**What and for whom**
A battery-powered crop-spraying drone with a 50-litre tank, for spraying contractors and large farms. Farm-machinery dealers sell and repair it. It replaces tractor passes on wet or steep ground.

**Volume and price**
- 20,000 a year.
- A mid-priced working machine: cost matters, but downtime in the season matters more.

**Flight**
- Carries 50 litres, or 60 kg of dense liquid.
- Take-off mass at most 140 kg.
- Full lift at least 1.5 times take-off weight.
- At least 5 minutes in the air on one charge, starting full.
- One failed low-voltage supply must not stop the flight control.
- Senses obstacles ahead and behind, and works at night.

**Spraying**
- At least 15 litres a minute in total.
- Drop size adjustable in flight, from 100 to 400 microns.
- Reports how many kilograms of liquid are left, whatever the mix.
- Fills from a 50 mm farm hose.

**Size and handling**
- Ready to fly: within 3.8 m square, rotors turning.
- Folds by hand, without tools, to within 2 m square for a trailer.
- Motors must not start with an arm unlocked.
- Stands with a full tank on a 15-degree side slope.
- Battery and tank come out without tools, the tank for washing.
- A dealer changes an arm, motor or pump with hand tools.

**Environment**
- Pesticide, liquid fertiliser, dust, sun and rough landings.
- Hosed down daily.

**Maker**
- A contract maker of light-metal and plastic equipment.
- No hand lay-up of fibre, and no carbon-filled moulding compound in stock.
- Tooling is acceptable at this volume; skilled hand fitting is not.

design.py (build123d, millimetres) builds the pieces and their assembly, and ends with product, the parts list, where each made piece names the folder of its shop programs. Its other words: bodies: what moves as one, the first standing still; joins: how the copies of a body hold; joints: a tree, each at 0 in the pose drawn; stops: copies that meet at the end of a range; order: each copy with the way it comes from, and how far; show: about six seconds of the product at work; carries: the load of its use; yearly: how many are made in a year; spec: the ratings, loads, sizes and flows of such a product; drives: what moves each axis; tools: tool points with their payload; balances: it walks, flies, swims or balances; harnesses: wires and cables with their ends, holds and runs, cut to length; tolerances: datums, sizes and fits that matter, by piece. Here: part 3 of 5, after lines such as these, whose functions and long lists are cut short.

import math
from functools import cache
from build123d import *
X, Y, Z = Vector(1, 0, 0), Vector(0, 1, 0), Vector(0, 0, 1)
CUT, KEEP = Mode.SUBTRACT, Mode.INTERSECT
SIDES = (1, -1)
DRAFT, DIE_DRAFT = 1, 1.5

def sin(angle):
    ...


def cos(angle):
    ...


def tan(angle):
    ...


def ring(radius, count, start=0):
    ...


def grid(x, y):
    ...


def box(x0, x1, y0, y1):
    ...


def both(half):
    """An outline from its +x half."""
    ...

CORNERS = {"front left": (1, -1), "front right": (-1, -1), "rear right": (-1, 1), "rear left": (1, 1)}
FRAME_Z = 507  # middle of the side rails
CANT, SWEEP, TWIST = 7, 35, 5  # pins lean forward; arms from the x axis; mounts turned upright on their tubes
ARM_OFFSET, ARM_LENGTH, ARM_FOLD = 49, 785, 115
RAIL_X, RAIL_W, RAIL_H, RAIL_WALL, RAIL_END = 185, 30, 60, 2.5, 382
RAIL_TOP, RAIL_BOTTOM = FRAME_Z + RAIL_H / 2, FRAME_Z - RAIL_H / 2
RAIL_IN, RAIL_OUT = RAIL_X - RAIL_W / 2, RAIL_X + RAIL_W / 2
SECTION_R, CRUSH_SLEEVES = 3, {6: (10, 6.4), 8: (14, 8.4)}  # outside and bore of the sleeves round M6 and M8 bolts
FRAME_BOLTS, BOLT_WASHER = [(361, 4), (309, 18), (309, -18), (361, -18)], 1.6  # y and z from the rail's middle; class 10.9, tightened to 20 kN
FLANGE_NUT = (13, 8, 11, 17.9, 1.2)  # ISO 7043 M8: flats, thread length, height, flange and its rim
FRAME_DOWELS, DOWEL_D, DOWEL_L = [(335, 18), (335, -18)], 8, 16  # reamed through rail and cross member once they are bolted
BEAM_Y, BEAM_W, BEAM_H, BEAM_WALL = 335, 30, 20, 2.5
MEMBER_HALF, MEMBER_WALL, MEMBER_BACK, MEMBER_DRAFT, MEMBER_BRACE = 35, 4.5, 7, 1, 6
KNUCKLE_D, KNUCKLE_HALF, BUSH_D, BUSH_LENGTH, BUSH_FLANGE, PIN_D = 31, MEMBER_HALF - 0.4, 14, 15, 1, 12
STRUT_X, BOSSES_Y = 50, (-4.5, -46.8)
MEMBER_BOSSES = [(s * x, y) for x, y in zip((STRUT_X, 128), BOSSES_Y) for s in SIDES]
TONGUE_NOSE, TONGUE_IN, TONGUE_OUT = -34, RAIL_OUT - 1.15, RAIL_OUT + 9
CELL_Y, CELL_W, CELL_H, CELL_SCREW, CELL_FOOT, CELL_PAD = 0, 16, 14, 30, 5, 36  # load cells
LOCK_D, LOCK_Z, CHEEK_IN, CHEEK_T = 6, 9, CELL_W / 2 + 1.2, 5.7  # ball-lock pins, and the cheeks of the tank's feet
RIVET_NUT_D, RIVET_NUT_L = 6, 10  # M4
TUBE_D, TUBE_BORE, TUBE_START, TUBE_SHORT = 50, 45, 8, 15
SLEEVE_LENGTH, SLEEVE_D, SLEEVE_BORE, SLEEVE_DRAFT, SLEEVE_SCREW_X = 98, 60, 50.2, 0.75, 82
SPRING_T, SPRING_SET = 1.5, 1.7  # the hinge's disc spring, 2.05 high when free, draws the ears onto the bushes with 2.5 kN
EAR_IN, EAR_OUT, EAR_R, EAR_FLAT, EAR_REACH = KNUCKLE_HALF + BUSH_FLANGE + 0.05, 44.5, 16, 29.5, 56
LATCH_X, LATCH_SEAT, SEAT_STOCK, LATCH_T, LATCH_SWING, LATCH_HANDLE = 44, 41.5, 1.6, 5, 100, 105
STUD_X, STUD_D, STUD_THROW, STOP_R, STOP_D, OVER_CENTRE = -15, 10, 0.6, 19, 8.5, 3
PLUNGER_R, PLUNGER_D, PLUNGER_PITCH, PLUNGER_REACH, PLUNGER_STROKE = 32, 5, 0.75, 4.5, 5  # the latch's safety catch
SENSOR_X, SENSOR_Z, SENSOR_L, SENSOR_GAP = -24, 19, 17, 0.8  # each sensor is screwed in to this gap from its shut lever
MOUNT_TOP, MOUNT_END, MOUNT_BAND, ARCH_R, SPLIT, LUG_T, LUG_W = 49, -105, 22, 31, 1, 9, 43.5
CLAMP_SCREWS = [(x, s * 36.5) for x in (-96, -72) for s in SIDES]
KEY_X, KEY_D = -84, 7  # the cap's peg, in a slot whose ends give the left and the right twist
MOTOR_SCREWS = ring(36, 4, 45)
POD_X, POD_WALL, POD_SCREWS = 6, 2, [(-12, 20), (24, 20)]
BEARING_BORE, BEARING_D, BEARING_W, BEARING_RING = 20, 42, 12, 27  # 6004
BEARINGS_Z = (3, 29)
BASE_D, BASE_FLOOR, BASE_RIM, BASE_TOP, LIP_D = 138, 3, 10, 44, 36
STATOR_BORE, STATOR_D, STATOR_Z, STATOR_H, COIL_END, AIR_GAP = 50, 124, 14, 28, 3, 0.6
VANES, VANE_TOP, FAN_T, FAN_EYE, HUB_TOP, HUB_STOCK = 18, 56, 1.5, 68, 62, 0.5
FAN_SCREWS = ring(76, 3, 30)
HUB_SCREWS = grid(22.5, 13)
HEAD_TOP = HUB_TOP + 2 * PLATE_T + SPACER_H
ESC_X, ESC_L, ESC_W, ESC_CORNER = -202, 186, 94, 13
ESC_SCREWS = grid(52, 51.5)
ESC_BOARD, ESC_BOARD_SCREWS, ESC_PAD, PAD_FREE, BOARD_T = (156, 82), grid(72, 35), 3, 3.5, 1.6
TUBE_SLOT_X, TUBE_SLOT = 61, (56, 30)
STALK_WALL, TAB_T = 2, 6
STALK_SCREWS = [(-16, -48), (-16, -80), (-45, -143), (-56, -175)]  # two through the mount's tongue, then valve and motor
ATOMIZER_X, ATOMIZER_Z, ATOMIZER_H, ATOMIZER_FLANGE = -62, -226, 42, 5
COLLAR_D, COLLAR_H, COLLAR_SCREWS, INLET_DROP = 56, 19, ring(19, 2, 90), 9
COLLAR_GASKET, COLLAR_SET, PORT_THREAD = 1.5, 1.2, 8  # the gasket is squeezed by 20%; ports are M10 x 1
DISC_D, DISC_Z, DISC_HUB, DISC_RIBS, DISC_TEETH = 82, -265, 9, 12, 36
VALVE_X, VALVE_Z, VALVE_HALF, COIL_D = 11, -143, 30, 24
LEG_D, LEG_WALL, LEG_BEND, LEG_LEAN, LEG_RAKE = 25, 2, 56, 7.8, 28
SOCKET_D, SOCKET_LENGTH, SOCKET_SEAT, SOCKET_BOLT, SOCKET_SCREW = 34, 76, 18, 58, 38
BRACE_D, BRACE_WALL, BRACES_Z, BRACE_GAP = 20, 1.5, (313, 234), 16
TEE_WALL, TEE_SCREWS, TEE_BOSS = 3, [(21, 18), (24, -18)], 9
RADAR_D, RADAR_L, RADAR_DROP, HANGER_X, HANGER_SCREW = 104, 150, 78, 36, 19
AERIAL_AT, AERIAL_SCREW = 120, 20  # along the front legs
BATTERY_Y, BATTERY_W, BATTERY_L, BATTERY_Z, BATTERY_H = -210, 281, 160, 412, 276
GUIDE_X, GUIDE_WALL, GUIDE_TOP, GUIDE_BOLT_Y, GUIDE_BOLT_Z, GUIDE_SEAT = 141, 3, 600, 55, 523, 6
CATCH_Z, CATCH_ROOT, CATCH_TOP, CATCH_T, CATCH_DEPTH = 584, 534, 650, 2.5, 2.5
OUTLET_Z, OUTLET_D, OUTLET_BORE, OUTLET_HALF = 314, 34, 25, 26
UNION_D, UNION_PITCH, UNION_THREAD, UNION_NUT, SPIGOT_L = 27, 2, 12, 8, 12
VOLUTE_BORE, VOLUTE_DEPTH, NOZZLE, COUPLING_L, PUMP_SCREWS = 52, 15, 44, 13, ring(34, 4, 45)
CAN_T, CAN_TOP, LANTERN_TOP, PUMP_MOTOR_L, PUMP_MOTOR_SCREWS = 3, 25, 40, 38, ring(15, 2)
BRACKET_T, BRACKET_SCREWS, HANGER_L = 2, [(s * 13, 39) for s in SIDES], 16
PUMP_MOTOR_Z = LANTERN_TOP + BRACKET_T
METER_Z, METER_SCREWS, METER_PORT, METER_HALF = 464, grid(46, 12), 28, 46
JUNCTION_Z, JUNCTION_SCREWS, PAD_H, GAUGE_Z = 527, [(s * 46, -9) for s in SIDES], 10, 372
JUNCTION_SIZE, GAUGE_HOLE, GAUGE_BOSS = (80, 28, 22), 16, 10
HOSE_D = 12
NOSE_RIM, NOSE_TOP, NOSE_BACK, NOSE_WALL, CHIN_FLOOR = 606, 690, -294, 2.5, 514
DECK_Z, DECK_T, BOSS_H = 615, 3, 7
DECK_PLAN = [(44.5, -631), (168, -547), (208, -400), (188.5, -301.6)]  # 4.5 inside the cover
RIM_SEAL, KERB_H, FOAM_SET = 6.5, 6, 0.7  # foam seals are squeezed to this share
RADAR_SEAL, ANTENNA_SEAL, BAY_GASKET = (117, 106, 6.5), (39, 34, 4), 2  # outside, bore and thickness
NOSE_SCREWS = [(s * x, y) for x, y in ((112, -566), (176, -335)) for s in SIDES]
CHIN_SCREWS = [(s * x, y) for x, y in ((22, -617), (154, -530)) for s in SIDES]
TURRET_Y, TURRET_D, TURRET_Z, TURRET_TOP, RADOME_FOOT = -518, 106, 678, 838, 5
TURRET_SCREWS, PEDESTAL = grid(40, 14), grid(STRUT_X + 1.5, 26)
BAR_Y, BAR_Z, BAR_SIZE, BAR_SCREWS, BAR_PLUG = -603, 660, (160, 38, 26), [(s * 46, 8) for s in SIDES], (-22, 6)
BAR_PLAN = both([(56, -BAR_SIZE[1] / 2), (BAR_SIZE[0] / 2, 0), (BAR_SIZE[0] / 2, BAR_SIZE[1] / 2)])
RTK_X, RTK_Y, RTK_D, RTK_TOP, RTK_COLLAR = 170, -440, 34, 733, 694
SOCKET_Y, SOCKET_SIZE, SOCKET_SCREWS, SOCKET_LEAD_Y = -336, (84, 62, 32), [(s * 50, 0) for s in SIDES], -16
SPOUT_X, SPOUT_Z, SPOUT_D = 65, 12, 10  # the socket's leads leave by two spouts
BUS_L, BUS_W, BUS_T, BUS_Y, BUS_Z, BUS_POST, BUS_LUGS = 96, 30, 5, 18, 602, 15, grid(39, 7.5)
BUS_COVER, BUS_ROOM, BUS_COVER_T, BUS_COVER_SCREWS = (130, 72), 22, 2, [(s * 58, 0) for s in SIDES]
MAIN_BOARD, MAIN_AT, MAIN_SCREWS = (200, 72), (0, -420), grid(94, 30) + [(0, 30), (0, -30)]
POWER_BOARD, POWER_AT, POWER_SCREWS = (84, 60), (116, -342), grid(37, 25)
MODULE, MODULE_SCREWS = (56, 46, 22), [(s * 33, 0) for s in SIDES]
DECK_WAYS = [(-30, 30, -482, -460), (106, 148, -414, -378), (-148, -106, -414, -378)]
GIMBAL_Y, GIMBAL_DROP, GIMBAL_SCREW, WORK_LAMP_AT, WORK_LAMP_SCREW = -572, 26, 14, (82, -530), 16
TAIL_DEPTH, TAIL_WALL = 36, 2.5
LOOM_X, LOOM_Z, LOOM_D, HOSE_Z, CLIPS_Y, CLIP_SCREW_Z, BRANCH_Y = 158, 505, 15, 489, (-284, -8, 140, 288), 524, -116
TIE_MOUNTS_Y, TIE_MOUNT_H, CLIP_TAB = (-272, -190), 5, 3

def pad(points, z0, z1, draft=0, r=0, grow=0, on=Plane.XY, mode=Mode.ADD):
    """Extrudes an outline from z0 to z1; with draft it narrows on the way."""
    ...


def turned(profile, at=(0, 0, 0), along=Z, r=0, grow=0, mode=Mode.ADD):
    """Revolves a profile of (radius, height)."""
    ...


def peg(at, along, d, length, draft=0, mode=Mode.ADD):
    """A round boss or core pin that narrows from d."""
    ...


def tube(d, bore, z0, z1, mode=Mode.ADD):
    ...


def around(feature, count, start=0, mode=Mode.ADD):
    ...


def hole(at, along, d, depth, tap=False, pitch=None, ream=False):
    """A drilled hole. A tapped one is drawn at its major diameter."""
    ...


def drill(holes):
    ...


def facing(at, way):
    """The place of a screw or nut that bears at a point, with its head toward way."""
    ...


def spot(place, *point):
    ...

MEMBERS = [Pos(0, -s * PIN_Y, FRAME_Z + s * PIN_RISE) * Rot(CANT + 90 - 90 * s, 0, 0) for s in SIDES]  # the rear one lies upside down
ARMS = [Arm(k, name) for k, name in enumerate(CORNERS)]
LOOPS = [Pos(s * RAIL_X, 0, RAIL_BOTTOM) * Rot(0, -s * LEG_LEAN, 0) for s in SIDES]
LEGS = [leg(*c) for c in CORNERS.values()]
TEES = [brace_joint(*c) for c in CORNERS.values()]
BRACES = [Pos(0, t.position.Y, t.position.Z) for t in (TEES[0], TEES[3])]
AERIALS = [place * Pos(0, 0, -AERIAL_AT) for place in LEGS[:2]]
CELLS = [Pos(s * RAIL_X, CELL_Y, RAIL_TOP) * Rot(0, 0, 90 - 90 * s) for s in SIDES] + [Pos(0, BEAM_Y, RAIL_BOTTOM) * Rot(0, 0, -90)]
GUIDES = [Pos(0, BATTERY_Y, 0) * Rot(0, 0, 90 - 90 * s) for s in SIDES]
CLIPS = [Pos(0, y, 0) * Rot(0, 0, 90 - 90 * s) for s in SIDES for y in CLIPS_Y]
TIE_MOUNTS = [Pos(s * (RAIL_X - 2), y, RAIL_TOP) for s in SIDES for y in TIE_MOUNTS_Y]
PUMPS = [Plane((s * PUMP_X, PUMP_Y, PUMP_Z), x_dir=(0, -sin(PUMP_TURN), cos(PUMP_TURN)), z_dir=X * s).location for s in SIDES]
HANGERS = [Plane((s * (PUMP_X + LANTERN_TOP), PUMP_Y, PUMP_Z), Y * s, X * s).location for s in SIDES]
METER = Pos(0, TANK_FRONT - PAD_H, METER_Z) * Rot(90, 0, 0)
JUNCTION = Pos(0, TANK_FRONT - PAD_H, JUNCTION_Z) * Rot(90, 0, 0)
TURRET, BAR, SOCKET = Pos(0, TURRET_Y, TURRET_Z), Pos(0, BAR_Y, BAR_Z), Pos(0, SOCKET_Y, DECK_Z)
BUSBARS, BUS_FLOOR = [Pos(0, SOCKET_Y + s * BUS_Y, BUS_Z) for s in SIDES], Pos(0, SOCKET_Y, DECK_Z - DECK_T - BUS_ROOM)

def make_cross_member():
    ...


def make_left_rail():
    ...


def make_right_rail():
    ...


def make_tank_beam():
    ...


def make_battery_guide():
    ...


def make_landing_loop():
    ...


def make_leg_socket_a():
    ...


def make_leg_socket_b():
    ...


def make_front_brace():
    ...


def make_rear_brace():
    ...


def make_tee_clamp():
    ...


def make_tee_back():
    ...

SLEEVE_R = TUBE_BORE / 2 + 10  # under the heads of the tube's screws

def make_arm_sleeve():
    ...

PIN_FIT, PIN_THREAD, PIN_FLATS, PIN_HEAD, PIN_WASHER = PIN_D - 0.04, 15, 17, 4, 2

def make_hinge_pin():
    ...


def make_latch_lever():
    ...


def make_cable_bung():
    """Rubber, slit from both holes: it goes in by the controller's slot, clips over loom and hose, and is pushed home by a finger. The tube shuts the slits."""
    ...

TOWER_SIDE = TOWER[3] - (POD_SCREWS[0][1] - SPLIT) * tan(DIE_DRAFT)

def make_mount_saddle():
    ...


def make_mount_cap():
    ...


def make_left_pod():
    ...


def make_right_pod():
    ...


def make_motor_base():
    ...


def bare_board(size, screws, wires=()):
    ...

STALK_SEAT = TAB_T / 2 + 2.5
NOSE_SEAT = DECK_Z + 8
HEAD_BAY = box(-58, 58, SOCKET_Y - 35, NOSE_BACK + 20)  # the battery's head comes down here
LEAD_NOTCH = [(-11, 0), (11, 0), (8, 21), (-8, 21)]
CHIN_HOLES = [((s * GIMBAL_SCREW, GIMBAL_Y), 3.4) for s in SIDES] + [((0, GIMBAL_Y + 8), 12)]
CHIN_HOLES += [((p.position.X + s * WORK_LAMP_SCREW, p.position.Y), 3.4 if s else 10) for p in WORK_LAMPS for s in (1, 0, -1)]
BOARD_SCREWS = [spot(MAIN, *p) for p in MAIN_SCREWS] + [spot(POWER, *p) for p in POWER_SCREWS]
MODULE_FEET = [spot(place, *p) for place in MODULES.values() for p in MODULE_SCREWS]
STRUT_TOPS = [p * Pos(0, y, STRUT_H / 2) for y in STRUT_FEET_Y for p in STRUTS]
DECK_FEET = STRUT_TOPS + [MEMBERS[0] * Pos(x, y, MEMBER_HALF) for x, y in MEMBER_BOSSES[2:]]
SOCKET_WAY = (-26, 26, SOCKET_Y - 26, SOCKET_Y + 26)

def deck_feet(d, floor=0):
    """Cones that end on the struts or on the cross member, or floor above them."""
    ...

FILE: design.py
def make_deck():
    under, turret = DECK_Z - DECK_T, Plane((0, TURRET_Y, 0))
    with BuildPart() as ribs:
        for s in SIDES:  # keels stand on the struts
            pad(box(s * STRUT_X - 1.5, s * STRUT_X + 1.5, STRUT_TOPS[-1].position.Y, STRUT_TOPS[0].position.Y), under, under - 30, 0.6)
        split(bisect_by=Plane(STRUT_TOPS[0]))
        for s in SIDES:
            pad(box(s * STRUT_X - 1.1, s * STRUT_X + 1.1, -612, STRUT_TOPS[-1].position.Y), under, under - 14, 0.6)
            for y in (TURRET_Y - 24.5, TURRET_Y + 24.5):
                pad(box(s * STRUT_X, s * 140, y - 1.1, y + 1.1), under, under - 14, 0.6)
    with BuildPart() as deck:
        pad(both(DECK_PLAN), under, DECK_Z + KERB_H, DRAFT, 8)
        pad(both(DECK_PLAN), DECK_Z + KERB_H, DECK_Z, DRAFT, 8, -2.5, mode=CUT)
        pad(HEAD_BAY, DECK_Z + KERB_H + 1, DECK_Z, 2, 8, 6, mode=CUT)
        pad(PEDESTAL, DECK_Z, TURRET_Z, 1.5, 8, on=turret)
        pad(PEDESTAL, under, TURRET_Z - DECK_T, 1.5, 8, -DECK_T - 0.1, turret, CUT)
        add([ribs.part, *deck_feet(20)])
        add(deck_feet(14.5, DECK_T), mode=CUT)
        for foot in DECK_FEET:
            peg((foot.position.X, foot.position.Y - 0.2, foot.position.Z + 6), -Z, 5.2, 10, DRAFT, CUT)
        for s in SIDES:
            peg((s * RTK_X, RTK_Y, under), Z, 6.8, DECK_T, DRAFT, CUT)
        for x, y in TURRET_SCREWS:
            peg((x, y + TURRET_Y, TURRET_Z - DECK_T), Z, 4.6, DECK_T, DRAFT, CUT)
        for (x, y, top), pilot in [(p, 2.3) for p in BOARD_SCREWS + MODULE_FEET] + [((*p, NOSE_SEAT), 2.8) for p in NOSE_SCREWS + CHIN_SCREWS]:
            peg((x, y, DECK_Z), Z, 2.8 * pilot, top - DECK_Z, DRAFT)
            peg((x, y, top), -Z, pilot + 0.1, top - under, 0.6, CUT)
        for x, y in BUS_COVER_SCREWS:
            peg((x, y + SOCKET_Y, under), -Z, 8.4, BUS_ROOM, DRAFT)
            peg((x, y + SOCKET_Y, under - BUS_ROOM), Z, 2.9, 13, 0.6, CUT)
            peg((x, y + SOCKET_Y, DECK_Z), -Z, 4, BUS_ROOM + DECK_T - 15, DRAFT, CUT)
        for x, y in SOCKET_SCREWS:
            peg((x, y + SOCKET_Y, under), Z, 4.8, DECK_T, DRAFT, CUT)
        for opening in DECK_WAYS:  # drip edges
            pad(box(*opening), under, under - 3, DRAFT, 6, 2)
        for s in SIDES:  # these shut the bus cover's ends above the lugs
            pad(box(s * (BUS_COVER[0] / 2 + 0.4), s * (BUS_COVER[0] / 2 + 2.4), SOCKET_Y - 38, SOCKET_Y + 33), under, BUS_Z + 2, DRAFT)
        for opening in [*DECK_WAYS, SOCKET_WAY]:
            pad(box(*opening), under - 3, DECK_Z, DRAFT, 6, mode=CUT)
    return deck.part


def foam_ring(d, bore, thick):
    with BuildPart() as seal:
        tube(d, bore, 0, thick)
    return seal.part


def make_radar_seal():
    return foam_ring(*RADAR_SEAL)


def make_antenna_seal():
    return foam_ring(*ANTENNA_SEAL)


ANTENNA_SHOULDER = RTK_COLLAR - NOSE_WALL - FOAM_SET * ANTENNA_SEAL[2]
BAY_OUTLINE = both([(63.5, -40.5, 13), (63.5, DECK_PLAN[-1][1] - SOCKET_Y, 1)])
BAY_WINDOW = [(x, y - SOCKET_Y, 6) for x, y in box(*SOCKET_WAY)]


def make_bay_gasket():
    with BuildPart() as gasket:
        pad(BAY_OUTLINE, 0, BAY_GASKET)
        pad(BAY_WINDOW, 0, BAY_GASKET, mode=CUT)
        for at in SOCKET_SCREWS:
            peg(at, Z, 9, BAY_GASKET, mode=CUT)
    return gasket.part


def make_rim_seal():
    with BuildPart() as strip:
        pad(both(DECK_PLAN), DECK_Z + 0.5, DECK_Z + KERB_H - 0.5, 0, 8, (1 + FOAM_SET) * RIM_SEAL / 2 - 0.1)
        pad(both(DECK_PLAN), DECK_Z, DECK_Z + KERB_H, 0, 8, (FOAM_SET - 1) * RIM_SEAL / 2 - 0.1, mode=CUT)
        pad(HEAD_BAY, DECK_Z, DECK_Z + KERB_H, 0, 8, 5, mode=CUT)
    return strip.part

def make_lead_grommet():
    with BuildPart() as grommet:
        pad(LEAD_NOTCH, -3, 3, grow=0.5, on=Plane.YZ)
        split(bisect_by=Plane.XY.offset(FOAM_SET * BAY_GASKET))
        peg((-3, 0, SPOUT_Z), X, SPOUT_D - 0.3, 6, mode=CUT)
    return grommet.part


def make_tail_cover():
    """It closes the rear cross member from below; drawn in that member's frame."""
    def body(wall):
        with BuildPart() as part:
            pad(both([(176, -57), (208, -37), (208, 4)]), MEMBER_HALF, MEMBER_HALF + TAIL_DEPTH - wall, 3, 12, -wall)
            fillet(part.edges().group_by(Axis.Z)[-1], 4 - wall)
            for x, y in MEMBER_BOSSES:
                recess = box(x - 5, x + 5, y - 5, 20) if y > -20 else box(x - 5, x + 5, -70, y + 5)
                pad(recess, MEMBER_HALF + (0 if wall else DECK_T), MEMBER_HALF + TAIL_DEPTH, -DRAFT, 4.5, wall, mode=CUT)
        return part.part

    with BuildPart() as cover:
        add(body(0))
        add(body(TAIL_WALL), mode=CUT)
        for x, y in MEMBER_BOSSES:
            peg((x, y, MEMBER_HALF), Z, 4.6, DECK_T, DRAFT, CUT)
    return cover.part


BUS_HOLES = [hole((x, y, 0), Z, 5, BUS_T, tap=True) for x, y in BUS_LUGS]


def make_busbar():
    with BuildPart() as bar:
        pad(grid(BUS_L / 2, BUS_W / 2), 0, BUS_T, r=4)
        with GridLocations(2 * BUS_POST, 0, 2, 1):
            Hole(6.6 / 2)
        drill(BUS_HOLES)
    return bar.part


def lug_slots(mode=CUT):
    x = BUS_COVER[0] / 2
    return [pad(box(s * (x - 3), s * (x + 1), y - 5.2, y + 5.2), BUS_ROOM, 2, DRAFT, mode=mode) for s in SIDES for y in {k * BUS_Y + at[1] for k in SIDES for at in BUS_LUGS}]


def make_bus_cover():
    """It keeps fingers, tools and splashes off the busbars, and its rib parts them; the lugs leave by slots in its ends."""
    x, y, top = BUS_COVER[0] / 2, BUS_COVER[1] / 2, BUS_ROOM - 0.4
    with BuildPart() as cover:
        pad(grid(x, y + BUS_COVER_T), top, -BUS_COVER_T, DRAFT)
        fillet(cover.edges().filter_by(Axis.X).group_by(Axis.Z)[0], 3.5)
        pad(grid(x - BUS_COVER_T, y), top, 0, DRAFT, 1.5, mode=CUT)
        pad(grid(BUS_L / 2 + 4, 1), 0, BUS_Z + BUS_T - BUS_FLOOR.position.Z + 0.5, DRAFT)
        lug_slots()
        for at in BUS_COVER_SCREWS:
            peg(at, -Z, 3.9, BUS_COVER_T, DRAFT, CUT)
    return cover.part


def make_main_board():
    return bare_board(MAIN_BOARD, MAIN_SCREWS)


def make_power_board():
    return bare_board(POWER_BOARD, POWER_SCREWS)


# ---------------------------------------------------------------- standard parts

def hexagon(flats, z0, z1, mode=Mode.ADD):
    pad(ring(flats / 2 / cos(30), 6), z0, z1, mode=mode)


@cache
def standard(name):
    """A screw, washer, spacer or locknut from its name."""
    kind, size = name.split()
    d, *length = (float(v) for v in size.lstrip("M").split("x"))
    with BuildPart() as part:
        if kind == "ISO7040":
            flats, body, high = {5: (8, 4.7, 6.2), 6: (10, 5.2, 7), 8: (13, 6.8, 9.2), 10: (16, 8.4, 11.4)}[d]
            hexagon(flats, 0, body)
            peg((0, 0, body), Z, 0.94 * flats, high - body, 18)
            Hole(d / 2)
        elif kind == "ISO7043":
            flats, body, high, flange, rim = FLANGE_NUT
            turned([(0, 0), (flange / 2, 0), (flange / 2, rim), (flats / 2 - 0.5, 2 * rim), (0, 2 * rim)])
            hexagon(flats, 0, body)
            peg((0, 0, body), Z, 0.94 * flats, high - body, 18)
            Hole(d / 2)
        elif kind == "ISO7089":
            bore, thick = {6: (6.4, BOLT_WASHER), 8: (8.4, BOLT_WASHER), 10: (10.5, PIN_WASHER)}[d]
            tube(2 * d, bore, 0, thick)
        elif kind == "spacer":
            tube(d, length[0], -length[1], 0)
        elif kind == "TAPPING":
            turned([(0, -length[0]), (0.1 * d, -length[0]), (d / 2, 0.8 * d - length[0]), (d / 2, 0), (0.95 * d, 0), (0.95 * d, 0.5 * d), (0.6 * d, 0.8 * d), (0, 0.8 * d)])
            for recess in (grid(0.4 * d, 0.1 * d), grid(0.1 * d, 0.4 * d)):
                pad(recess, 0.4 * d, d, mode=CUT)
        else:
            head = [(0.75 * d + 0.5, 0), (0.75 * d + 0.5, d), (0, d)] if kind == "ISO4762" else [(0.9 * d, 0), (0.9 * d, 0.15 * d), (0.45 * d, 0.55 * d), (0, 0.55 * d)]
            turned([(0, -length[0]), (0.4 * d, -length[0]), (d / 2, 0.1 * d - length[0]), (d / 2, 0), *head])
            hexagon(d * (0.8 if kind == "ISO4762" else 0.62), 0.4 * head[-1][1], d, CUT)
    return part.part


def sleeve_part(d, bore, length):
    with BuildPart() as part:
        tube(d, bore, 0, length)
    return part.part


def shoulder_screw(d, shoulder, thread, length):
    with BuildPart() as screw:
        turned([(0, -length), (thread / 2, -length), (thread / 2, 0), (d / 2, 0), (d / 2, shoulder), (8, shoulder), (8, shoulder + 5), (0, shoulder + 5)])
        hexagon(d / 2, shoulder + 2, shoulder + 5, CUT)
    return screw.part


def make_latch_stud():
    """Turning it on its eccentric takes the play out of the latch."""
    with BuildPart() as stud:
        turned([(0, -16), (4, -16), (4, 0), (8, 0), (8, 1.5), (0, 1.5)])
        peg((STUD_THROW, 0, 1.5), Z, STUD_D, LATCH_T + 2)
        hexagon(13, LATCH_T + 3.5, LATCH_T + 8)
    return stud.part


def make_latch_plunger():
    with BuildPart() as body:
        turned([(0, 0.2 - LATCH_T), (4, 0.2 - LATCH_T), (4, 0), (5, 0), (5, 13), (0, 13)])
        hexagon(11, 0, 3.5)
        Hole(PLUNGER_D / 2 + 0.03)
        tube(7, 0, 3, 5 + PLUNGER_STROKE, CUT)
    return body.part


def make_plunger_pin():
    r, tip = PLUNGER_D / 2, -LATCH_T - PLUNGER_REACH
    with BuildPart() as pin:
        turned([(0, tip), (r, tip, 1.5), (r, 3), (3.4, 3), (3.4, 5), (r, 5), (r, 13.2), (5.3, 13.2), (5.3, 4), (7.5, 4), (7.5, 11), (10.5, 14), (10.5, 19, 2), (0, 19)])
    return pin.part


def make_hinge_spring():
    with BuildPart() as spring:
        turned([(6.1, SPRING_SET - SPRING_T), (12.5, 0), (12.5, SPRING_T), (6.1, SPRING_SET)])
    return spring.part


def make_hinge_bush():
    with BuildPart() as bush:
        tube(BUSH_D + 0.025, PIN_D + 0.03, BUSH_FLANGE - BUSH_LENGTH, 0)
        tube(20, PIN_D + 0.03, 0, BUSH_FLANGE)
    return bush.part


def make_outer_ring():
    with BuildPart() as part:
        tube(BEARING_D, 35, 0, BEARING_W)
        tube(36, BEARING_RING + 0.1, 0.3, BEARING_W - 0.3)
    return part.part


def make_shaft_nut():
    with BuildPart() as nut:
        turned([(10, 0), (13, 0), (16, -1.5), (16, -6), (10, -6)])
        around(pad(box(14, 17, -2, 2), 0, -6, mode=Mode.PRIVATE), 4, 0, CUT)
    return nut.part


def make_sensor_nut():
    with BuildPart() as nut:
        hexagon(13, 0, 4)
        Hole(4)
    return nut.part


def make_rivet_nut():
    return sleeve_part(RIVET_NUT_D, 4, RIVET_NUT_L)


def make_saddle_clip():
    r = BRACE_D / 2
    with BuildPart() as clip:
        pad([(-25, 0.5 - r), (25, 0.5 - r), (25, 2 - r), (r + 1.5, 2 - r), (r + 1.5, r + 1.5, r + 1.5), (-r - 1.5, r + 1.5, r + 1.5), (-r - 1.5, 2 - r), (-25, 2 - r)], -8, 8, on=Plane.YZ)
        pad([(-r, -r), (r, -r), (r, r, r), (-r, r, r)], -8, 8, on=Plane.YZ, mode=CUT)
        drill([hole((0, s * HANGER_SCREW, 0), -Z, 4.5, r) for s in SIDES])
    return clip.part


def rail_tab():
    pad(box(RAIL_IN - CLIP_TAB, RAIL_IN, -6, 6), HOSE_Z - 7, CLIP_SCREW_Z + 6)
    drill([hole((RAIL_IN, 0, CLIP_SCREW_Z), -X, 4.5, 4)])


def make_rail_clip():
    with BuildPart() as clip:
        rail_tab()
        pad(box(LOOM_X - 10, RAIL_IN - 1, HOSE_Z - 7, LOOM_Z + 10), -6, 6, r=5, on=Plane.XZ)
        drill([hole((LOOM_X, -6, LOOM_Z), Y, LOOM_D, 12), hole((LOOM_X, -6, HOSE_Z), Y, HOSE_D, 12)])
    return clip.part


def make_tie_mount():
    with BuildPart() as mount:
        pad(grid(9.5, 9.5), 0, 1.5, r=2)
        pad(grid(3, 4.5), 1.5, TIE_MOUNT_H)
        pad(grid(3, 2.7), 1.5, TIE_MOUNT_H - 1.3, mode=CUT)
    return mount.part


BRANCH_ARM = 17


def make_hose_branch():
    with BuildPart() as tee:
        rail_tab()
        pad(box(LOOM_X, RAIL_IN, -5, 5), HOSE_Z - 4, HOSE_Z + 4)
        for d, mode in ((15, Mode.ADD), (8, CUT)):
            peg((LOOM_X, -BRANCH_ARM, HOSE_Z), Y, d, 2 * BRANCH_ARM, mode=mode)
            peg((LOOM_X, 0, HOSE_Z), -X, d - 1, BRANCH_ARM, mode=mode)
    return tee.part


ELBOW_WAY = Vector(sin(50), 0, cos(50))
ELBOW_END = Vector(9, 0, 0) + ELBOW_WAY * 15


def make_inlet_elbow():
    with BuildPart() as elbow:
        turned([(0, -PORT_THREAD), (5, -PORT_THREAD), (5, 0), (6.5, 0), (6.5, 9), (0, 9)], along=X)
        with Locations((9, 0, 0)):
            Sphere(7.5)
        peg((9, 0, 0), ELBOW_WAY, 14, 15)
        drill([hole((-PORT_THREAD, 0, 0), X, 6.5, PORT_THREAD + 10), hole(ELBOW_END, -ELBOW_WAY, 7, 16)])
    return elbow.part


def make_hose_coupling():
    with BuildPart() as coupling:
        turned([(3.5, -PORT_THREAD), (5, -PORT_THREAD), (5, 0), (7, 0), (7, COUPLING_L), (3.5, COUPLING_L)], along=X)
        pad(ring(8.5, 6), 0, 4, on=Plane.YZ)
        drill([hole((0, 0, 0), X, 7, 4)])
    return coupling.part


# ---------------------------------------------------------------- bought units

def tapped(points, z, along, d, depth):
    return [hole((x, y, z), along, d, depth, tap=True) for x, y in points]


UNIT_THREADS = {
    "Atomizer motor": tapped(COLLAR_SCREWS, -ATOMIZER_FLANGE, Z, 3, 9),
    "Pump motor": tapped(PUMP_MOTOR_SCREWS, PUMP_MOTOR_Z, Z, 4, 8),
    "Front radar": tapped(TURRET_SCREWS, 0, Z, 4, 10),
    "Camera bar": tapped(BAR_SCREWS, 0, Z, 4, 10),
    "RTK antenna": tapped([(0, 0)], 0, Z, 6, 12),
    "Battery socket": tapped(SOCKET_SCREWS, 0, Z, 4, 8) + tapped(grid(BUS_POST, BUS_Y), BUS_Z + BUS_T - DECK_Z, Z, 6, 12),
    "Camera mount": tapped([(s * GIMBAL_SCREW, 0) for s in SIDES], 0, -Z, 3, 6),
    "Work lamp": tapped([(s * WORK_LAMP_SCREW, 0) for s in SIDES], 0, -Z, 3, 8),
    "Rear radar": tapped(grid(HANGER_X, HANGER_SCREW), -BRACE_D / 2, -Z, 4, 11),
    "Radio antenna": [hole((LEG_D / 2, 0, s * AERIAL_SCREW), X, 4, 12, tap=True) for s in SIDES]}


STUB, STUB_D = 3, {"SMA": 6.3, "M8": 8, "M12": 12}
MODULE_FACE, MODULE_MID = MODULE[1] / 2, MODULE[2] / 2
UNIT_SOCKETS = {  # plug, middle of the mouth, way out
    "Flight module": [("JST PA 6", (12, MODULE_FACE, MODULE_MID), Y)],
    "Positioning module": [("JST PA 4", (-14, MODULE_FACE, MODULE_MID), Y), *[("SMA", (x, MODULE_FACE + STUB, MODULE_MID), Y) for x in (20, 6)]],
    "Radio module": [("JST PA 4", (17, -MODULE_FACE, MODULE_MID), -Y), *[("SMA", (x, -MODULE_FACE - STUB, MODULE_MID), -Y) for x in (-5, -19)]],
    "Front radar": [("JST PA 4", (0, 40, 0), -Z)], "Camera bar": [("JST PA 4", (*BAR_PLUG, 0), -Z)],
    "Camera mount": [("JST GH 4", (0, 8, 0), Z)], "Work lamp": [("JST GH 2", (0, 0, 0), Z)],
    "Rear radar": [("M8 4", (RADAR_L / 2 + STUB, 0, 30 - RADAR_DROP), X)], "Pump motor": [("M12 4", (27 + STUB, 0, 55), X)],
    "Junction box": [(plug, (s * (JUNCTION_SIZE[0] / 2 + STUB), 5, JUNCTION_SIZE[2] / 2), X * s) for plug, s in zip(("M12 power", "M8 4"), SIDES)]}


def sockets(unit):
    for plug, at, out in UNIT_SOCKETS[unit]:
        family, *words = plug.split()
        if family == "JST":
            pad(grid(int(words[1]) + 1.2, 2.5), 0, -4, on=Plane(at, X, out), mode=CUT)
        else:
            peg(at, -out, STUB_D[family], STUB + 1)
            peg(at, -out, STUB_D[family] - 2, STUB - 1, mode=CUT)


def make_arm_tube():
    with BuildPart() as arm:
        turned(box(TUBE_BORE / 2, TUBE_D / 2, TUBE_START, ARM_LENGTH - TUBE_SHORT), along=X)
        drill([hole((SLEEVE_SCREW_X, 0, TUBE_D / 2), -Z, 5.1, TUBE_D)])
        pad(grid(KEY_D / 2, KEY_D / 2 + TUBE_D / 2 * sin(TWIST)), -TUBE_D, TUBE_D, 0, KEY_D / 2, 0.1, Plane((ARM_LENGTH + KEY_X, 0, 0)), CUT)
        for s in SIDES:
            pad(grid(TUBE_SLOT[0] / 2, TUBE_SLOT[1] / 2), 0, TUBE_D, r=14, on=Plane((ARM_LENGTH + ESC_X + s * TUBE_SLOT_X, 0, 0), X, Y), mode=CUT)
    return arm.part


STATOR_LEADS = (38, 0, BASE_FLOOR + 3)


def make_stator():
    r, top = STATOR_D / 2, STATOR_Z + STATOR_H
    with BuildPart() as stator:
        tube(STATOR_BORE + 8, STATOR_BORE + 0.04, STATOR_Z, top - 2)
        tube(STATOR_D, 90, STATOR_Z, top)
        around(pad(box(28, 46, -3, 3), STATOR_Z + 10, top - 6, mode=Mode.PRIVATE), 6)
        pad(box(29.5, 46.5, -9, 9), STATOR_LEADS[2], top - 10, r=5)  # the potted joints of the leads
        around(pad(box(48, r - 2, -3.4, 3.4), STATOR_Z - COIL_END, top + COIL_END, mode=Mode.PRIVATE), 36)  # coils
    return stator.part


def make_atomizer_motor():
    x, z = STALK_SCREWS[3][0] - ATOMIZER_X, STALK_SCREWS[3][1] - ATOMIZER_Z
    with BuildPart() as motor:
        turned([(4.05, -ATOMIZER_FLANGE), (29, -ATOMIZER_FLANGE), (29, 0), (24, 0), (23.5, 2), (22, 2), (22, ATOMIZER_H, 3), (0, ATOMIZER_H), (0, 30.1), (4.05, 30.1)])
        pad(box(x - 7, x + 7, -TAB_T / 2, TAB_T / 2), ATOMIZER_H, z + 6)
        drill(UNIT_THREADS["Atomizer motor"] + [hole((x, -TAB_T / 2, z), Y, 3.8, TAB_T)])
    return motor.part


def make_atomizer_shaft():
    seat = DISC_Z - ATOMIZER_Z
    with BuildPart() as shaft:
        turned([(0, 30), (4, 30), (4, seat + DISC_HUB), (3, seat + DISC_HUB), (3, seat + 0.5), (2.5, seat + 0.5), (2.5, seat - 7), (0, seat - 7)])
        pad(box(2.5, 4, -3, 3), seat, seat + DISC_HUB, mode=CUT)
    return shaft.part


def make_valve():
    tab = STALK_SCREWS[2][0] - VALVE_X
    with BuildPart() as valve:
        turned([(0, -VALVE_HALF), (7.5, -VALVE_HALF), (7.5, -19), (9, -18), (9, 18), (7.5, 19), (7.5, VALVE_HALF), (0, VALVE_HALF)])
        turned([(0, 0), (8, 0), (8, 9.5), (COIL_D / 2, 10), (COIL_D / 2, -tab - 9), (0, -tab - 9)], along=-X)
        for s in SIDES:
            hexagon(16, s * (VALVE_HALF - 9), s * (VALVE_HALF - 1))
        pad(box(tab - 6, tab + 10, -TAB_T / 2, TAB_T / 2), -7, 7)
        drill([hole((tab, -TAB_T / 2, 0), Y, 3.8, TAB_T), hole((0, 0, VALVE_HALF), -Z, 8, 2 * VALVE_HALF)])
    return valve.part


def make_pump_motor():
    top = PUMP_MOTOR_Z + PUMP_MOTOR_L
    with BuildPart() as motor:
        turned([(3.05, LANTERN_TOP - 2), (7, LANTERN_TOP - 2), (7, PUMP_MOTOR_Z), (27, PUMP_MOTOR_Z), (27, top - 12), (30, top - 12), (30, top, 5), (0, top), (0, top - 9.9), (3.05, top - 9.9)])
        drill(UNIT_THREADS["Pump motor"])
        sockets("Pump motor")
    return motor.part


SPIGOT_SEAL = -UNION_NUT - SPIGOT_L / 2


def make_pump_union():
    with BuildPart() as union:
        peg((0, 0, 0), Z, UNION_D, UNION_THREAD)
        hexagon(41, 0, -UNION_NUT)
        r, tip = OUTLET_BORE / 2 - 0.08, -UNION_NUT - SPIGOT_L
        turned([(0, tip), (r - 0.6, tip), (r, tip + 1.5), (r, -UNION_NUT), (0, -UNION_NUT)])
        tube(UNION_D, 21.8, SPIGOT_SEAL - 1.4, SPIGOT_SEAL + 1.4, CUT)  # for an O-ring 22 x 2
        Hole(9)
    return union.part


def make_suction_filter():
    with BuildPart() as cartridge:
        turned([(0, -18), (5, -18), (5, -9), (16, -9), (16, 0), (UNION_D / 2, 0), (UNION_D / 2, UNION_THREAD), (10.5, UNION_THREAD), (10.5, 50), (12.2, 50), (12.2, 56), (0, 56)])
        around(pad(box(15, 18.5, -1.5, 1.5), -9, -0.5, r=1, mode=Mode.PRIVATE), 12)
        pad(grid(2, 11), -17, -11, r=1.5)  # the drain cock
        peg((0, 0, UNION_THREAD), Z, 19, 44, mode=CUT)
        around(pad(box(8, 11, -5, 5), UNION_THREAD + 6, 46, mode=Mode.PRIVATE), 4, 0, CUT)
    return cartridge.part


def make_pump_spindle():
    with BuildPart() as spindle:
        turned([(0, -9.3), (4.5, -9.3, 1), (4.5, -7.3), (2.5, -7.3), (2.5, CAN_TOP - 1.6), (0, CAN_TOP - 1.6)])
    return spindle.part


def make_pump_shaft():
    with BuildPart() as shaft:
        tube(6, 0, CAN_TOP + 2, PUMP_MOTOR_Z + PUMP_MOTOR_L - 10)
        pad(box(2.5, 4, -3, 3), CAN_TOP + 2, CAN_TOP + 11, mode=CUT)
    return shaft.part


def make_drive_magnet():
    with BuildPart() as cup:
        turned([(16, CAN_T + 1), (22, CAN_T + 1), (22, CAN_TOP + 5), (7, CAN_TOP + 5), (7, CAN_TOP + 11), (3.02, CAN_TOP + 11), (3.02, CAN_TOP + 2), (16, CAN_TOP + 2)])
        pad(box(2.52, 4, -3, 3), CAN_TOP + 2, CAN_TOP + 11)  # the flat drives it
    return cup.part


def ears(screws, bore=3.2, thick=2):
    for x, y in screws:
        pad(box(x - 9 * math.copysign(1, x), x + 5 * math.copysign(1, x), y - 4.5, y + 4.5), 0, thick, r=2)
    drill([hole((x, y, thick), -Z, bore, thick) for x, y in screws])


METER_AXIS = 11


def make_flow_meter():
    out = HOSE_Z - METER_Z
    with BuildPart() as meter:
        pad(grid(40, 36), 0, 2 * METER_AXIS, r=5)
        ears(METER_SCREWS)
        for s in SIDES:
            peg((s * METER_PORT, -METER_HALF, METER_AXIS), Y, 16, 12)
            peg((s * (METER_HALF + 4), out, METER_AXIS), X * -s, 16, 12)
            peg((s * (METER_HALF + 2), out, METER_AXIS), X * -s, 19, 5)  # the coupling's release sleeve
            drill([hole((s * METER_PORT, -METER_HALF, METER_AXIS), Y, 8, METER_HALF + out + 5), hole((s * (METER_HALF + 4), out, METER_AXIS), X * -s, 8, METER_HALF + 4 - METER_PORT)])
    return meter.part


def make_junction_box():
    with BuildPart() as unit:
        pad(grid(JUNCTION_SIZE[0] / 2, JUNCTION_SIZE[1] / 2), 0, JUNCTION_SIZE[2], r=4)
        ears(JUNCTION_SCREWS)
        sockets("Junction box")
    return unit.part


def make_level_gauge():
    with BuildPart() as gauge:
        turned([(0, -40), (4, -40), (4, 1), (GAUGE_HOLE / 2, 1), (GAUGE_HOLE / 2, GAUGE_BOSS), (11, GAUGE_BOSS), (11, GAUGE_BOSS + 2), (0, GAUGE_BOSS + 2)])
        hexagon(17, GAUGE_BOSS + 2, GAUGE_BOSS + 11)
    return gauge.part


def make_gauge_boss():
    with BuildPart() as boss:
        turned([(GAUGE_HOLE / 2, 0), (15, 0), (15, 3), (12, 3), (12, GAUGE_BOSS), (GAUGE_HOLE / 2, GAUGE_BOSS)])
    return boss.part


def make_load_cell():
    with BuildPart() as cell:
        pad(grid(CELL_W / 2, CELL_SCREW + 6), 0, CELL_FOOT, r=3)
        pad(grid(CELL_W / 2, CELL_SCREW - 6), CELL_FOOT, CELL_H - 2)
        pad(grid(CELL_W / 2, CELL_PAD / 2), CELL_H - 2, CELL_H, 30)
        pad(grid(CELL_W / 2, CELL_SCREW - 6), 0, 0.4, mode=CUT)  # under a shock its middle comes down on the rail
        drill([hole((0, s * CELL_SCREW, CELL_FOOT), -Z, 4.5, CELL_FOOT) for s in SIDES])
        pad(grid(LOCK_D / 2 + 0.7, LOCK_D / 2 + 0.1), -CELL_W, CELL_W, r=LOCK_D / 2, on=Plane((0, 0, LOCK_Z), Y, X), mode=CUT)  # a slot lets the tank expand
    return cell.part


def make_tank_pin():
    r, grip = LOCK_D / 2, 2 * (CHEEK_IN + CHEEK_T)
    with BuildPart() as pin:
        turned([(0, -grip - 7), (r - 1, -grip - 7), (r, -grip - 5), (r, 0), (4.7, 0), (4.7, 3), (4, 5), (4, 16), (7, 21), (7, 24), (2.5, 24), (2.5, 27), (0, 27)])
        with Locations([(0, s * (r - 0.7), -grip - 1) for s in SIDES]):
            Sphere(1.25)
    return pin.part


CONTACT = (30, 2.5)  # half width and half thickness of the socket's blades


def make_battery():
    w, half, top, head = BATTERY_W / 2, BATTERY_L / 2, BATTERY_Z + BATTERY_H, SOCKET_Y - BATTERY_Y
    barb = [(w, CATCH_Z - 13), (GUIDE_X + CATCH_DEPTH, CATCH_Z - 3), (GUIDE_X + CATCH_DEPTH, CATCH_Z - 0.6), (w, CATCH_Z - 0.6)]
    catch = [(w - CATCH_T, CATCH_TOP), (w - CATCH_T, CATCH_ROOT), (w, CATCH_ROOT), *barb, (w, CATCH_TOP)]
    with BuildPart() as pack:
        pad(grid(w, half), BATTERY_Z, top, r=8)
        chamfer(pack.edges().filter_by(Plane.XY), 3)
        pad(box(-50, 50, head - 32, 10 - half), DECK_Z + SOCKET_SIZE[2] + 1.5, top, r=8)
        pad(grid(62, 42), top, top - 22, 10, 12, mode=CUT)
        pad(box(-72, 72, top - 3, top + 13), -11, 11, r=6, on=Plane.XZ)  # handle
        for s in SIDES:
            pad(box(s * (w - 14), s * w, -16, 16), CATCH_ROOT, CATCH_TOP + 16, mode=CUT)  # the hands that lift the pack press its catches in
            pad([(s * x, z) for x, z in catch], -14, 14, on=Plane.XZ)
            pad(grid(CONTACT[0] + 0.1, CONTACT[1]), DECK_Z + SOCKET_SIZE[2], top - 20, on=Plane((0, head + s * BUS_Y, 0)), mode=CUT)
            for x in range(-90, 91, 30):  # cooling grooves
                pad(box(x - 7, x + 7, s * (half - 3), s * half), BATTERY_Z + 20, GUIDE_TOP, mode=CUT)
    return pack.part


def make_battery_socket():
    low, half = FOAM_SET * BAY_GASKET, SOCKET_SIZE[0] / 2
    with BuildPart() as socket:
        pad(grid(half, SOCKET_SIZE[1] / 2), low, SOCKET_SIZE[2], r=5)
        pad(grid(SOCKET_SCREWS[0][0] + 6, 8), low, 8, r=4)
        for s, at in zip(SIDES, SOCKET_SCREWS):
            peg(at, Z, 9, low)
            pad(grid(*CONTACT), SOCKET_SIZE[2], SOCKET_SIZE[2] + 18, on=Plane((0, s * BUS_Y, 0)))
            peg((s * half, SOCKET_LEAD_Y, SPOUT_Z), X * s, SPOUT_D, SPOUT_X - half)
        pad(box(half, half + 9, SOCKET_LEAD_Y - 9, SOCKET_LEAD_Y + 15), SPOUT_Z + 8, SOCKET_SIZE[2] - 2, r=2)  # the cap of the auxiliary fuse
        for x, y in grid(BUS_POST, BUS_Y):
            peg((x, y, low), -Z, 15, DECK_Z + low - BUS_Z - BUS_T)
        drill(UNIT_THREADS["Battery socket"])
    return socket.part


def make_module(name):
    with BuildPart() as module:
        pad(grid(MODULE[0] / 2, MODULE[1] / 2), 0, MODULE[2], r=4)
        for y in range(-15, 16, 6):
            pad(box(-30, 30, y - 1.2, y + 1.2), MODULE[2] - 2, MODULE[2], mode=CUT)
        ears(MODULE_SCREWS)
        sockets(name)
    return module.part


def make_front_radar():
    r = TURRET_D / 2
    with BuildPart() as radar:
        turned([(0, 0), (RADAR_SEAL[0] / 2, 0), (RADAR_SEAL[0] / 2, RADOME_FOOT), (r - 2.15, RADOME_FOOT), (r - 2.25, RADOME_FOOT + 8), (45, RADOME_FOOT + 8), (45, 148), (0, 148)])
        drill(UNIT_THREADS["Front radar"])
        sockets("Front radar")
    return radar.part


def make_camera_bar():
    depth, high = BAR_SIZE[1:]
    with BuildPart() as bar:
        pad(BAR_PLAN, 0, high, r=8)
        fillet(bar.edges().group_by(Axis.Z)[-1], 4)
        drill(UNIT_THREADS["Camera bar"] + [hole((x, -depth / 2, high / 2 - 1), Y, 14, 2) for x in (-42, 42)])
        turned(box(8, 10.7, 0, 1.5), (*BAR_PLUG, 0), mode=CUT)  # for an O-ring 16 x 2
        sockets("Camera bar")
    return bar.part


def make_rtk_antenna():
    shoulder = ANTENNA_SHOULDER - DECK_Z
    with BuildPart() as antenna:
        turned([(0, 0), (ANTENNA_SEAL[0] / 2, 0), (ANTENNA_SEAL[0] / 2, shoulder), (RTK_D / 2, shoulder), (RTK_D / 2, RTK_TOP - DECK_Z, 4), (0, RTK_TOP - DECK_Z)])
        drill(UNIT_THREADS["RTK antenna"])
    return antenna.part


def make_radio_antenna():
    with BuildPart() as antenna:
        pad([(6, -38), (34, -38), (44, -28), (44, 28), (34, 38), (6, 38)], -14, 14, r=4, on=Plane.XZ)
        peg((0, 0, -40), Z, LEG_D, 80, mode=CUT)
        drill(UNIT_THREADS["Radio antenna"])
    return antenna.part


def make_rear_radar():
    with BuildPart() as radar:
        turned([(0, -RADAR_L / 2), (RADAR_D / 2, -RADAR_L / 2, 8), (RADAR_D / 2, RADAR_L / 2, 8), (0, RADAR_L / 2)], (0, 0, -RADAR_DROP), X)
        for s in SIDES:
            pad(box(s * HANGER_X - 9, s * HANGER_X + 9, -25, 25), -BRACE_D / 2, -RADAR_DROP, r=4)
        drill(UNIT_THREADS["Rear radar"])
        sockets("Rear radar")
    return radar.part


def make_camera_mount():
    with BuildPart() as mount:
        pad(grid(26, 15), 0, -7, r=4)
        for s in SIDES:
            pad([(-11, -6), (-11, -GIMBAL_DROP - 11, 10), (11, -GIMBAL_DROP - 11, 10), (11, -6)], s * 15.1, s * 26, on=Plane.YZ)
        drill(UNIT_THREADS["Camera mount"] + [hole((-20, 0, -GIMBAL_DROP), X, 6.1, 41)])
        sockets("Camera mount")
    return mount.part


def make_pilot_camera():
    with BuildPart() as camera:
        turned([(0, -20), (3, -20), (3, -15), (14, -15, 3), (14, 15, 3), (3, 15), (3, 20), (0, 20)], along=X)
        turned([(0, 0), (8, 0), (8, 16.5), (6, 16.5), (6, 15), (0, 15)], along=-Y)
    return camera.part


def make_work_lamp():
    with BuildPart() as lamp:
        pad(grid(22, 13), 0, -22, 8, 6)
        drill(UNIT_THREADS["Work lamp"] + [hole((s * 8, -13, -12), Y, 12, 4) for s in SIDES])
        sockets("Work lamp")
    return lamp.part


# ---------------------------------------------------------------- assembly

def screws(place, points, z, head=Z):
    return [place * facing((x, y, z), head) for x, y in points]


SOCKET_R = SOCKET_D / 2 - (SOCKET_BOLT + 8) * tan(0.75)
BRANCHES = [Pos(0, BRANCH_Y, 0) * Rot(0, 0, 90 - 90 * s) for s in SIDES]
FRAME_SEATS = [facing((s * RAIL_IN, e * y, FRAME_Z - e * z), X * -s) for s, e in CORNERS.values() for y, z in FRAME_BOLTS]
FRAME_GRIPS = [TONGUE_OUT - RAIL_IN - (MEMBER_HALF - 4 - spot(MEMBERS[0].inverse(), 0, -y, FRAME_Z + z).Z) * tan(0.5) for y, z in FRAME_BOLTS] * len(CORNERS)
DOWELS = [facing((s * (RAIL_OUT - DOWEL_L / 2), e * y, FRAME_Z - e * z), X * s) for s, e in CORNERS.values() for y, z in FRAME_DOWELS]
GEAR_SEATS = [Pos(p.position.X, p.position.Y + s * SOCKET_SCREW, RAIL_TOP) for p in LEGS for s in SIDES]
FASTENERS = {  # every screw that goes into a metal thread has a locking patch
    "Frame washer": ("ISO7089 M8", FRAME_SEATS),
    "Frame bolt": ("ISO7380 M8x55", [p * Pos(0, 0, BOLT_WASHER) for p in FRAME_SEATS]),
    "Frame nut": ("ISO7043 M8", [p * facing((0, 0, -grip), -Z) for p, grip in zip(FRAME_SEATS, FRAME_GRIPS)]),
    "Beam bolt": ("ISO4762 M6x90", [Pos(s * RAIL_X, BEAM_Y, RAIL_TOP) for s in SIDES]),
    "Beam nut": ("ISO7040 M6", [facing((s * RAIL_X, BEAM_Y, RAIL_BOTTOM - BEAM_H), -Z) for s in SIDES]),
    "Gear washer": ("ISO7089 M6", GEAR_SEATS),
    "Gear screw": ("ISO4762 M6x70", [p * Pos(0, 0, BOLT_WASHER) for p in GEAR_SEATS]),
    "Leg bolt": ("ISO4762 M5x40", [p * facing((SOCKET_R, 0, -SOCKET_BOLT), X) for p in LEGS]),
    "Leg nut": ("ISO7040 M5", [p * facing((-SOCKET_R, 0, -SOCKET_BOLT), -X) for p in LEGS]),
    "Tee screw": ("TAPPING 4.2x22", [at for p in TEES for at in screws(p, TEE_SCREWS, TEE_BOSS)]),

    "Antenna screw": ("ISO7380 M4x35", [p * facing((-LEG_D / 2, 0, s * AERIAL_SCREW), -X) for p in AERIALS for s in SIDES]),
    "Hanger screw": ("ISO4762 M4x10", screws(BRACES[1], grid(HANGER_X, HANGER_SCREW), 2 - BRACE_D / 2)),
    "Guide bolt": ("ISO4762 M6x45", [p * facing((RAIL_IN - GUIDE_SEAT, s * GUIDE_BOLT_Y, GUIDE_BOLT_Z), -X) for p in GUIDES for s in SIDES]),
    "Guide nut": ("ISO7040 M6", [p * facing((RAIL_OUT, s * GUIDE_BOLT_Y, GUIDE_BOLT_Z), X) for p in GUIDES for s in SIDES]),
    "Cell screw": ("ISO7380 M4x16", [p * Pos(0, s * CELL_SCREW, CELL_FOOT) for p in CELLS for s in SIDES]),
    "Clip screw": ("ISO7380 M4x12", [p * facing((RAIL_IN - CLIP_TAB, 0, CLIP_SCREW_Z), -X) for p in CLIPS + BRANCHES]),
    "Stud nut": ("ISO7040 M8", [a.stud * facing((0, 0, -MEMBER_WALL), -Z) for a in ARMS]),
    "Hinge washer": ("ISO7089 M10", [a.pin * facing((0, 0, -EAR_OUT), -Z) for a in ARMS]),
    "Hinge nut": ("ISO7040 M10", [a.pin * facing((0, 0, -EAR_OUT - PIN_WASHER), -Z) for a in ARMS]),
    "Stop screw": ("ISO4762 M5x10", [a.sleeve * facing((LATCH_X - STOP_R, -LATCH_SEAT, 0), -Y) for a in ARMS]),
    "Sleeve screw": ("ISO7380 M5x10", [a.root * facing((SLEEVE_SCREW_X, 0, s * SLEEVE_R), Z * s) for a in ARMS for s in SIDES]),
    "Clamp screw": ("ISO4762 M6x20", [at for a in ARMS for at in screws(a.tip, CLAMP_SCREWS, -SPLIT - LUG_T, -Z)]),
    "Motor screw": ("ISO4762 M6x16", [at for a in ARMS for at in screws(a.motor, MOTOR_SCREWS, -5, -Z)]),
    "Fan screw": ("ISO7380 M3x8", [at for a in ARMS for at in screws(a.rotor, FAN_SCREWS, VANE_TOP + FAN_T)]),
    "Hub screw": ("ISO4762 M6x40", [at for a in ARMS for at in screws(a.rotor, HUB_SCREWS, HEAD_TOP)]),
    "Pivot washer": ("ISO7089 M10", [p * Pos(0, 0, HEAD_TOP) for a in ARMS for p in a.pivots]),
    "Blade nut": ("ISO7040 M10", [p * Pos(0, 0, HEAD_TOP + PIN_WASHER) for a in ARMS for p in a.pivots]),
    "Pod screw": ("ISO7380 M4x6", [a.tip * facing((x, s * (TOWER_SIDE + POD_WALL), z), Y * s) for a in ARMS for s in SIDES for x, z in POD_SCREWS]),
    "Case screw": ("ISO4762 M4x12", [at for a in ARMS for at in screws(a.esc, ESC_SCREWS, -4, -Z)]),
    "Controller screw": ("ISO7380 M3x8", [at for a in ARMS for at in screws(a.board, ESC_BOARD_SCREWS, BOARD_T)]),
    "Stalk screw": ("TAPPING 3.5x16", [a.tip * facing((x, STALK_SEAT, z), Y) for a in ARMS for x, z in STALK_SCREWS]),
    "Collar screw": ("ISO7380 M3x25", [at for a in ARMS for at in screws(a.collar, COLLAR_SCREWS, -COLLAR_H, -Z)]),
    "Disc nut": ("ISO7040 M5", [a.disc * facing((0, 0, 0), -Z) for a in ARMS]),
    "Pump screw": ("TAPPING 3.5x16", [at for p in PUMPS for at in screws(p, PUMP_SCREWS, 2 * CAN_T)]),
    "Pump motor screw": ("ISO7380 M4x10", [at for p in PUMPS for at in screws(p, PUMP_MOTOR_SCREWS, LANTERN_TOP - CAN_T, -Z)]),
    "Bracket screw": ("TAPPING 4.2x16", [at for p in HANGERS for at in screws(p, BRACKET_SCREWS, BRACKET_T)]),
    "Meter screw": ("TAPPING 2.9x9.5", screws(METER, METER_SCREWS, 2) + screws(JUNCTION, JUNCTION_SCREWS, 2)),
    "Strut screw": ("ISO4762 M4x30", [p * Pos(0, 0, DECK_T) for p in DECK_FEET[:4]]),
    "Deck screw": ("ISO4762 M4x12", [p * Pos(0, 0, DECK_T) for p in DECK_FEET[4:]]),
    "Bar screw": ("ISO7380 M4x10", screws(BAR, BAR_SCREWS, -NOSE_WALL, -Z)),
    "Tail screw": ("ISO4762 M4x12", screws(MEMBERS[1], MEMBER_BOSSES, MEMBER_HALF + DECK_T)),
    "Unit screw": ("ISO4762 M4x10", screws(TURRET, TURRET_SCREWS, -DECK_T, -Z) + screws(SOCKET, SOCKET_SCREWS, -DECK_T, -Z)),
    "RTK screw": ("ISO7380 M6x12", [facing((s * RTK_X, RTK_Y, DECK_Z - DECK_T), -Z) for s in SIDES]),
    "Post screw": ("ISO7380 M6x12", [p * facing((s * BUS_POST, 0, 0), -Z) for p in BUSBARS for s in SIDES]),
    "Lug screw": ("ISO7380 M5x6", [at for p in BUSBARS for at in screws(p, BUS_LUGS, -1, -Z)]),
    "Bus cover screw": ("TAPPING 3.5x13", screws(BUS_FLOOR, BUS_COVER_SCREWS, -BUS_COVER_T, -Z)),
    "Board screw": ("TAPPING 2.9x9.5", [Pos(p + Z * BOARD_T) for p in BOARD_SCREWS] + [Pos(p + Z * 2) for p in MODULE_FEET]),
    "Nose screw": ("TAPPING 3.5x13", [Pos(x, y, NOSE_SEAT + NOSE_WALL) for x, y in NOSE_SCREWS]),
    "Chin screw": ("TAPPING 3.5x13", [facing((x, y, DECK_Z - DECK_T - NOSE_WALL), -Z) for x, y in CHIN_SCREWS]),
    "Camera screw": ("ISO7380 M3x8", [Pos(x, y, CHIN_FLOOR + NOSE_WALL) for (x, y), d in CHIN_HOLES if d < 4])}


def fasteners(name):
    size, places = FASTENERS[name]
    return [place * standard(size) for place in places]


SLEEVES = {  # bolt, length, and the heads or nuts that bear on them
    "Frame sleeve": (8, RAIL_W - RAIL_WALL, ["Frame washer"]), "Guide sleeve": (6, RAIL_W - RAIL_WALL, ["Guide nut"]),
    "Rail sleeve": (6, RAIL_H - RAIL_WALL, ["Beam bolt", "Gear washer"]), "Beam sleeve": (6, BEAM_H - BEAM_WALL, ["Beam nut"])}
FASTENERS |= {name: ("spacer {}x{}x{}".format(*CRUSH_SLEEVES[bolt], length), [place for head in heads for place in FASTENERS[head][1]]) for name, (bolt, length, heads) in SLEEVES.items()}
RIVET_NUTS = [place * Pos(0, 0, -grip) for screw, grip in (("Cell screw", CELL_FOOT), ("Clip screw", CLIP_TAB)) for place in FASTENERS[screw][1]]


def squeezed(thick):
    """A foam seal gives equally at both faces."""
    return Pos(0, 0, (FOAM_SET - 1) * thick / 2)


def copies(piece, places):
    return [place * piece for place in places]


if __name__ == "__main__":
    bearings = [a.motor * Pos(0, 0, z) for a in ARMS for z in BEARINGS_Z]
    pivots = [p for a in ARMS for p in a.pivots]
    latch_seats = [a.sleeve * facing((LATCH_X, -LATCH_SEAT, 0), -Y) for a in ARMS]
    assembly = Compound(children=[
        *copies(make_cross_member(), MEMBERS),  # Cross member
        Pos(RAIL_X, 0, FRAME_Z) * make_left_rail(),  # Left rail-1
        Pos(-RAIL_X, 0, FRAME_Z) * make_right_rail(),  # Right rail-1
        Pos(0, BEAM_Y, RAIL_BOTTOM - BEAM_H / 2) * make_tank_beam(),  # Tank beam-1
        *copies(make_battery_guide(), GUIDES),  # Battery guide
        *copies(make_rivet_nut(), [p * Pos(0, 0, -RIVET_NUT_L) for p in RIVET_NUTS]),  # Rivet nut
        *copies(make_load_cell(), CELLS),  # Load cell
        *copies(make_rail_clip(), CLIPS),  # Rail clip
        *copies(make_tie_mount(), TIE_MOUNTS),  # Tie mount
        *copies(make_hose_branch(), BRANCHES),  # Hose branch
        *copies(sleeve_part(DOWEL_D + 0.01, 0, DOWEL_L), DOWELS),  # Frame dowel
        *copies(make_hinge_bush(), [a.pin * facing((0, 0, s * KNUCKLE_HALF), Z * s) for a in ARMS for s in SIDES]),  # Hinge bush
        *copies(make_hinge_spring(), [a.pin * Pos(0, 0, EAR_OUT) for a in ARMS]),  # Hinge spring
        *copies(make_latch_stud(), [a.stud for a in ARMS]),  # Latch stud
        *copies(sleeve_part(8, 0, SENSOR_L), [a.sensor_back for a in ARMS]),  # Latch sensor
        *copies(make_sensor_nut(), [a.sensor * facing((0, 0, -MEMBER_WALL), -Z) for a in ARMS]),  # Sensor nut
        *copies(make_landing_loop(), LOOPS),  # Landing loop
        *copies(make_leg_socket_a(), LEGS[0::2]),  # Leg socket A
        *copies(make_leg_socket_b(), LEGS[1::2]),  # Leg socket B
        BRACES[0] * make_front_brace(),  # Front brace-1
        BRACES[1] * make_rear_brace(),  # Rear brace-1
        *copies(make_tee_clamp(), TEES),  # Tee clamp
        *copies(make_tee_back(), TEES),  # Tee back
        *copies(make_radio_antenna(), AERIALS),  # Radio antenna
        BRACES[1] * make_rear_radar(),  # Rear radar-1
        *copies(make_saddle_clip(), [BRACES[1] * Pos(s * HANGER_X, 0, 0) for s in SIDES]),  # Saddle clip
        *copies(make_arm_sleeve(), [a.sleeve for a in ARMS]),  # Arm sleeve
        *copies(make_hinge_pin(), [a.pin * Pos(0, 0, EAR_OUT + SPRING_SET) for a in ARMS]),  # Hinge pin
        *copies(make_latch_lever(), [a.lever for a in ARMS]),  # Latch lever
        *copies(make_latch_plunger(), [a.plunger for a in ARMS]),  # Latch plunger
        *copies(make_plunger_pin(), [a.plunger for a in ARMS]),  # Plunger pin
        *copies(shoulder_screw(8, LATCH_T + 0.7, 6, 11), latch_seats),  # Latch screw
        *copies(sleeve_part(16, 8.4, 0.5), [p * Pos(0, 0, LATCH_T) for p in latch_seats]),  # Latch washer
        *copies(make_arm_tube(), [a.sleeve for a in ARMS]),  # Arm tube
        *copies(make_cable_bung(), [a.bung for a in ARMS]),  # Cable bung
        *copies(make_mount_saddle(), [a.tip for a in ARMS]),  # Mount saddle
        *copies(make_mount_cap(), [a.tip for a in ARMS]),  # Mount cap
        *copies(make_left_pod(), [a.tip for a in ARMS]),  # Left pod
        *copies(make_right_pod(), [a.tip for a in ARMS]),  # Right pod
        *copies(make_motor_base(), [a.motor for a in ARMS]),  # Motor base
        *copies(make_stator(), [a.motor for a in ARMS]),  # Stator
        *copies(make_outer_ring(), bearings),  # Outer ring
        *copies(sleeve_part(BEARING_RING, BEARING_BORE, BEARING_W), bearings),  # Inner ring
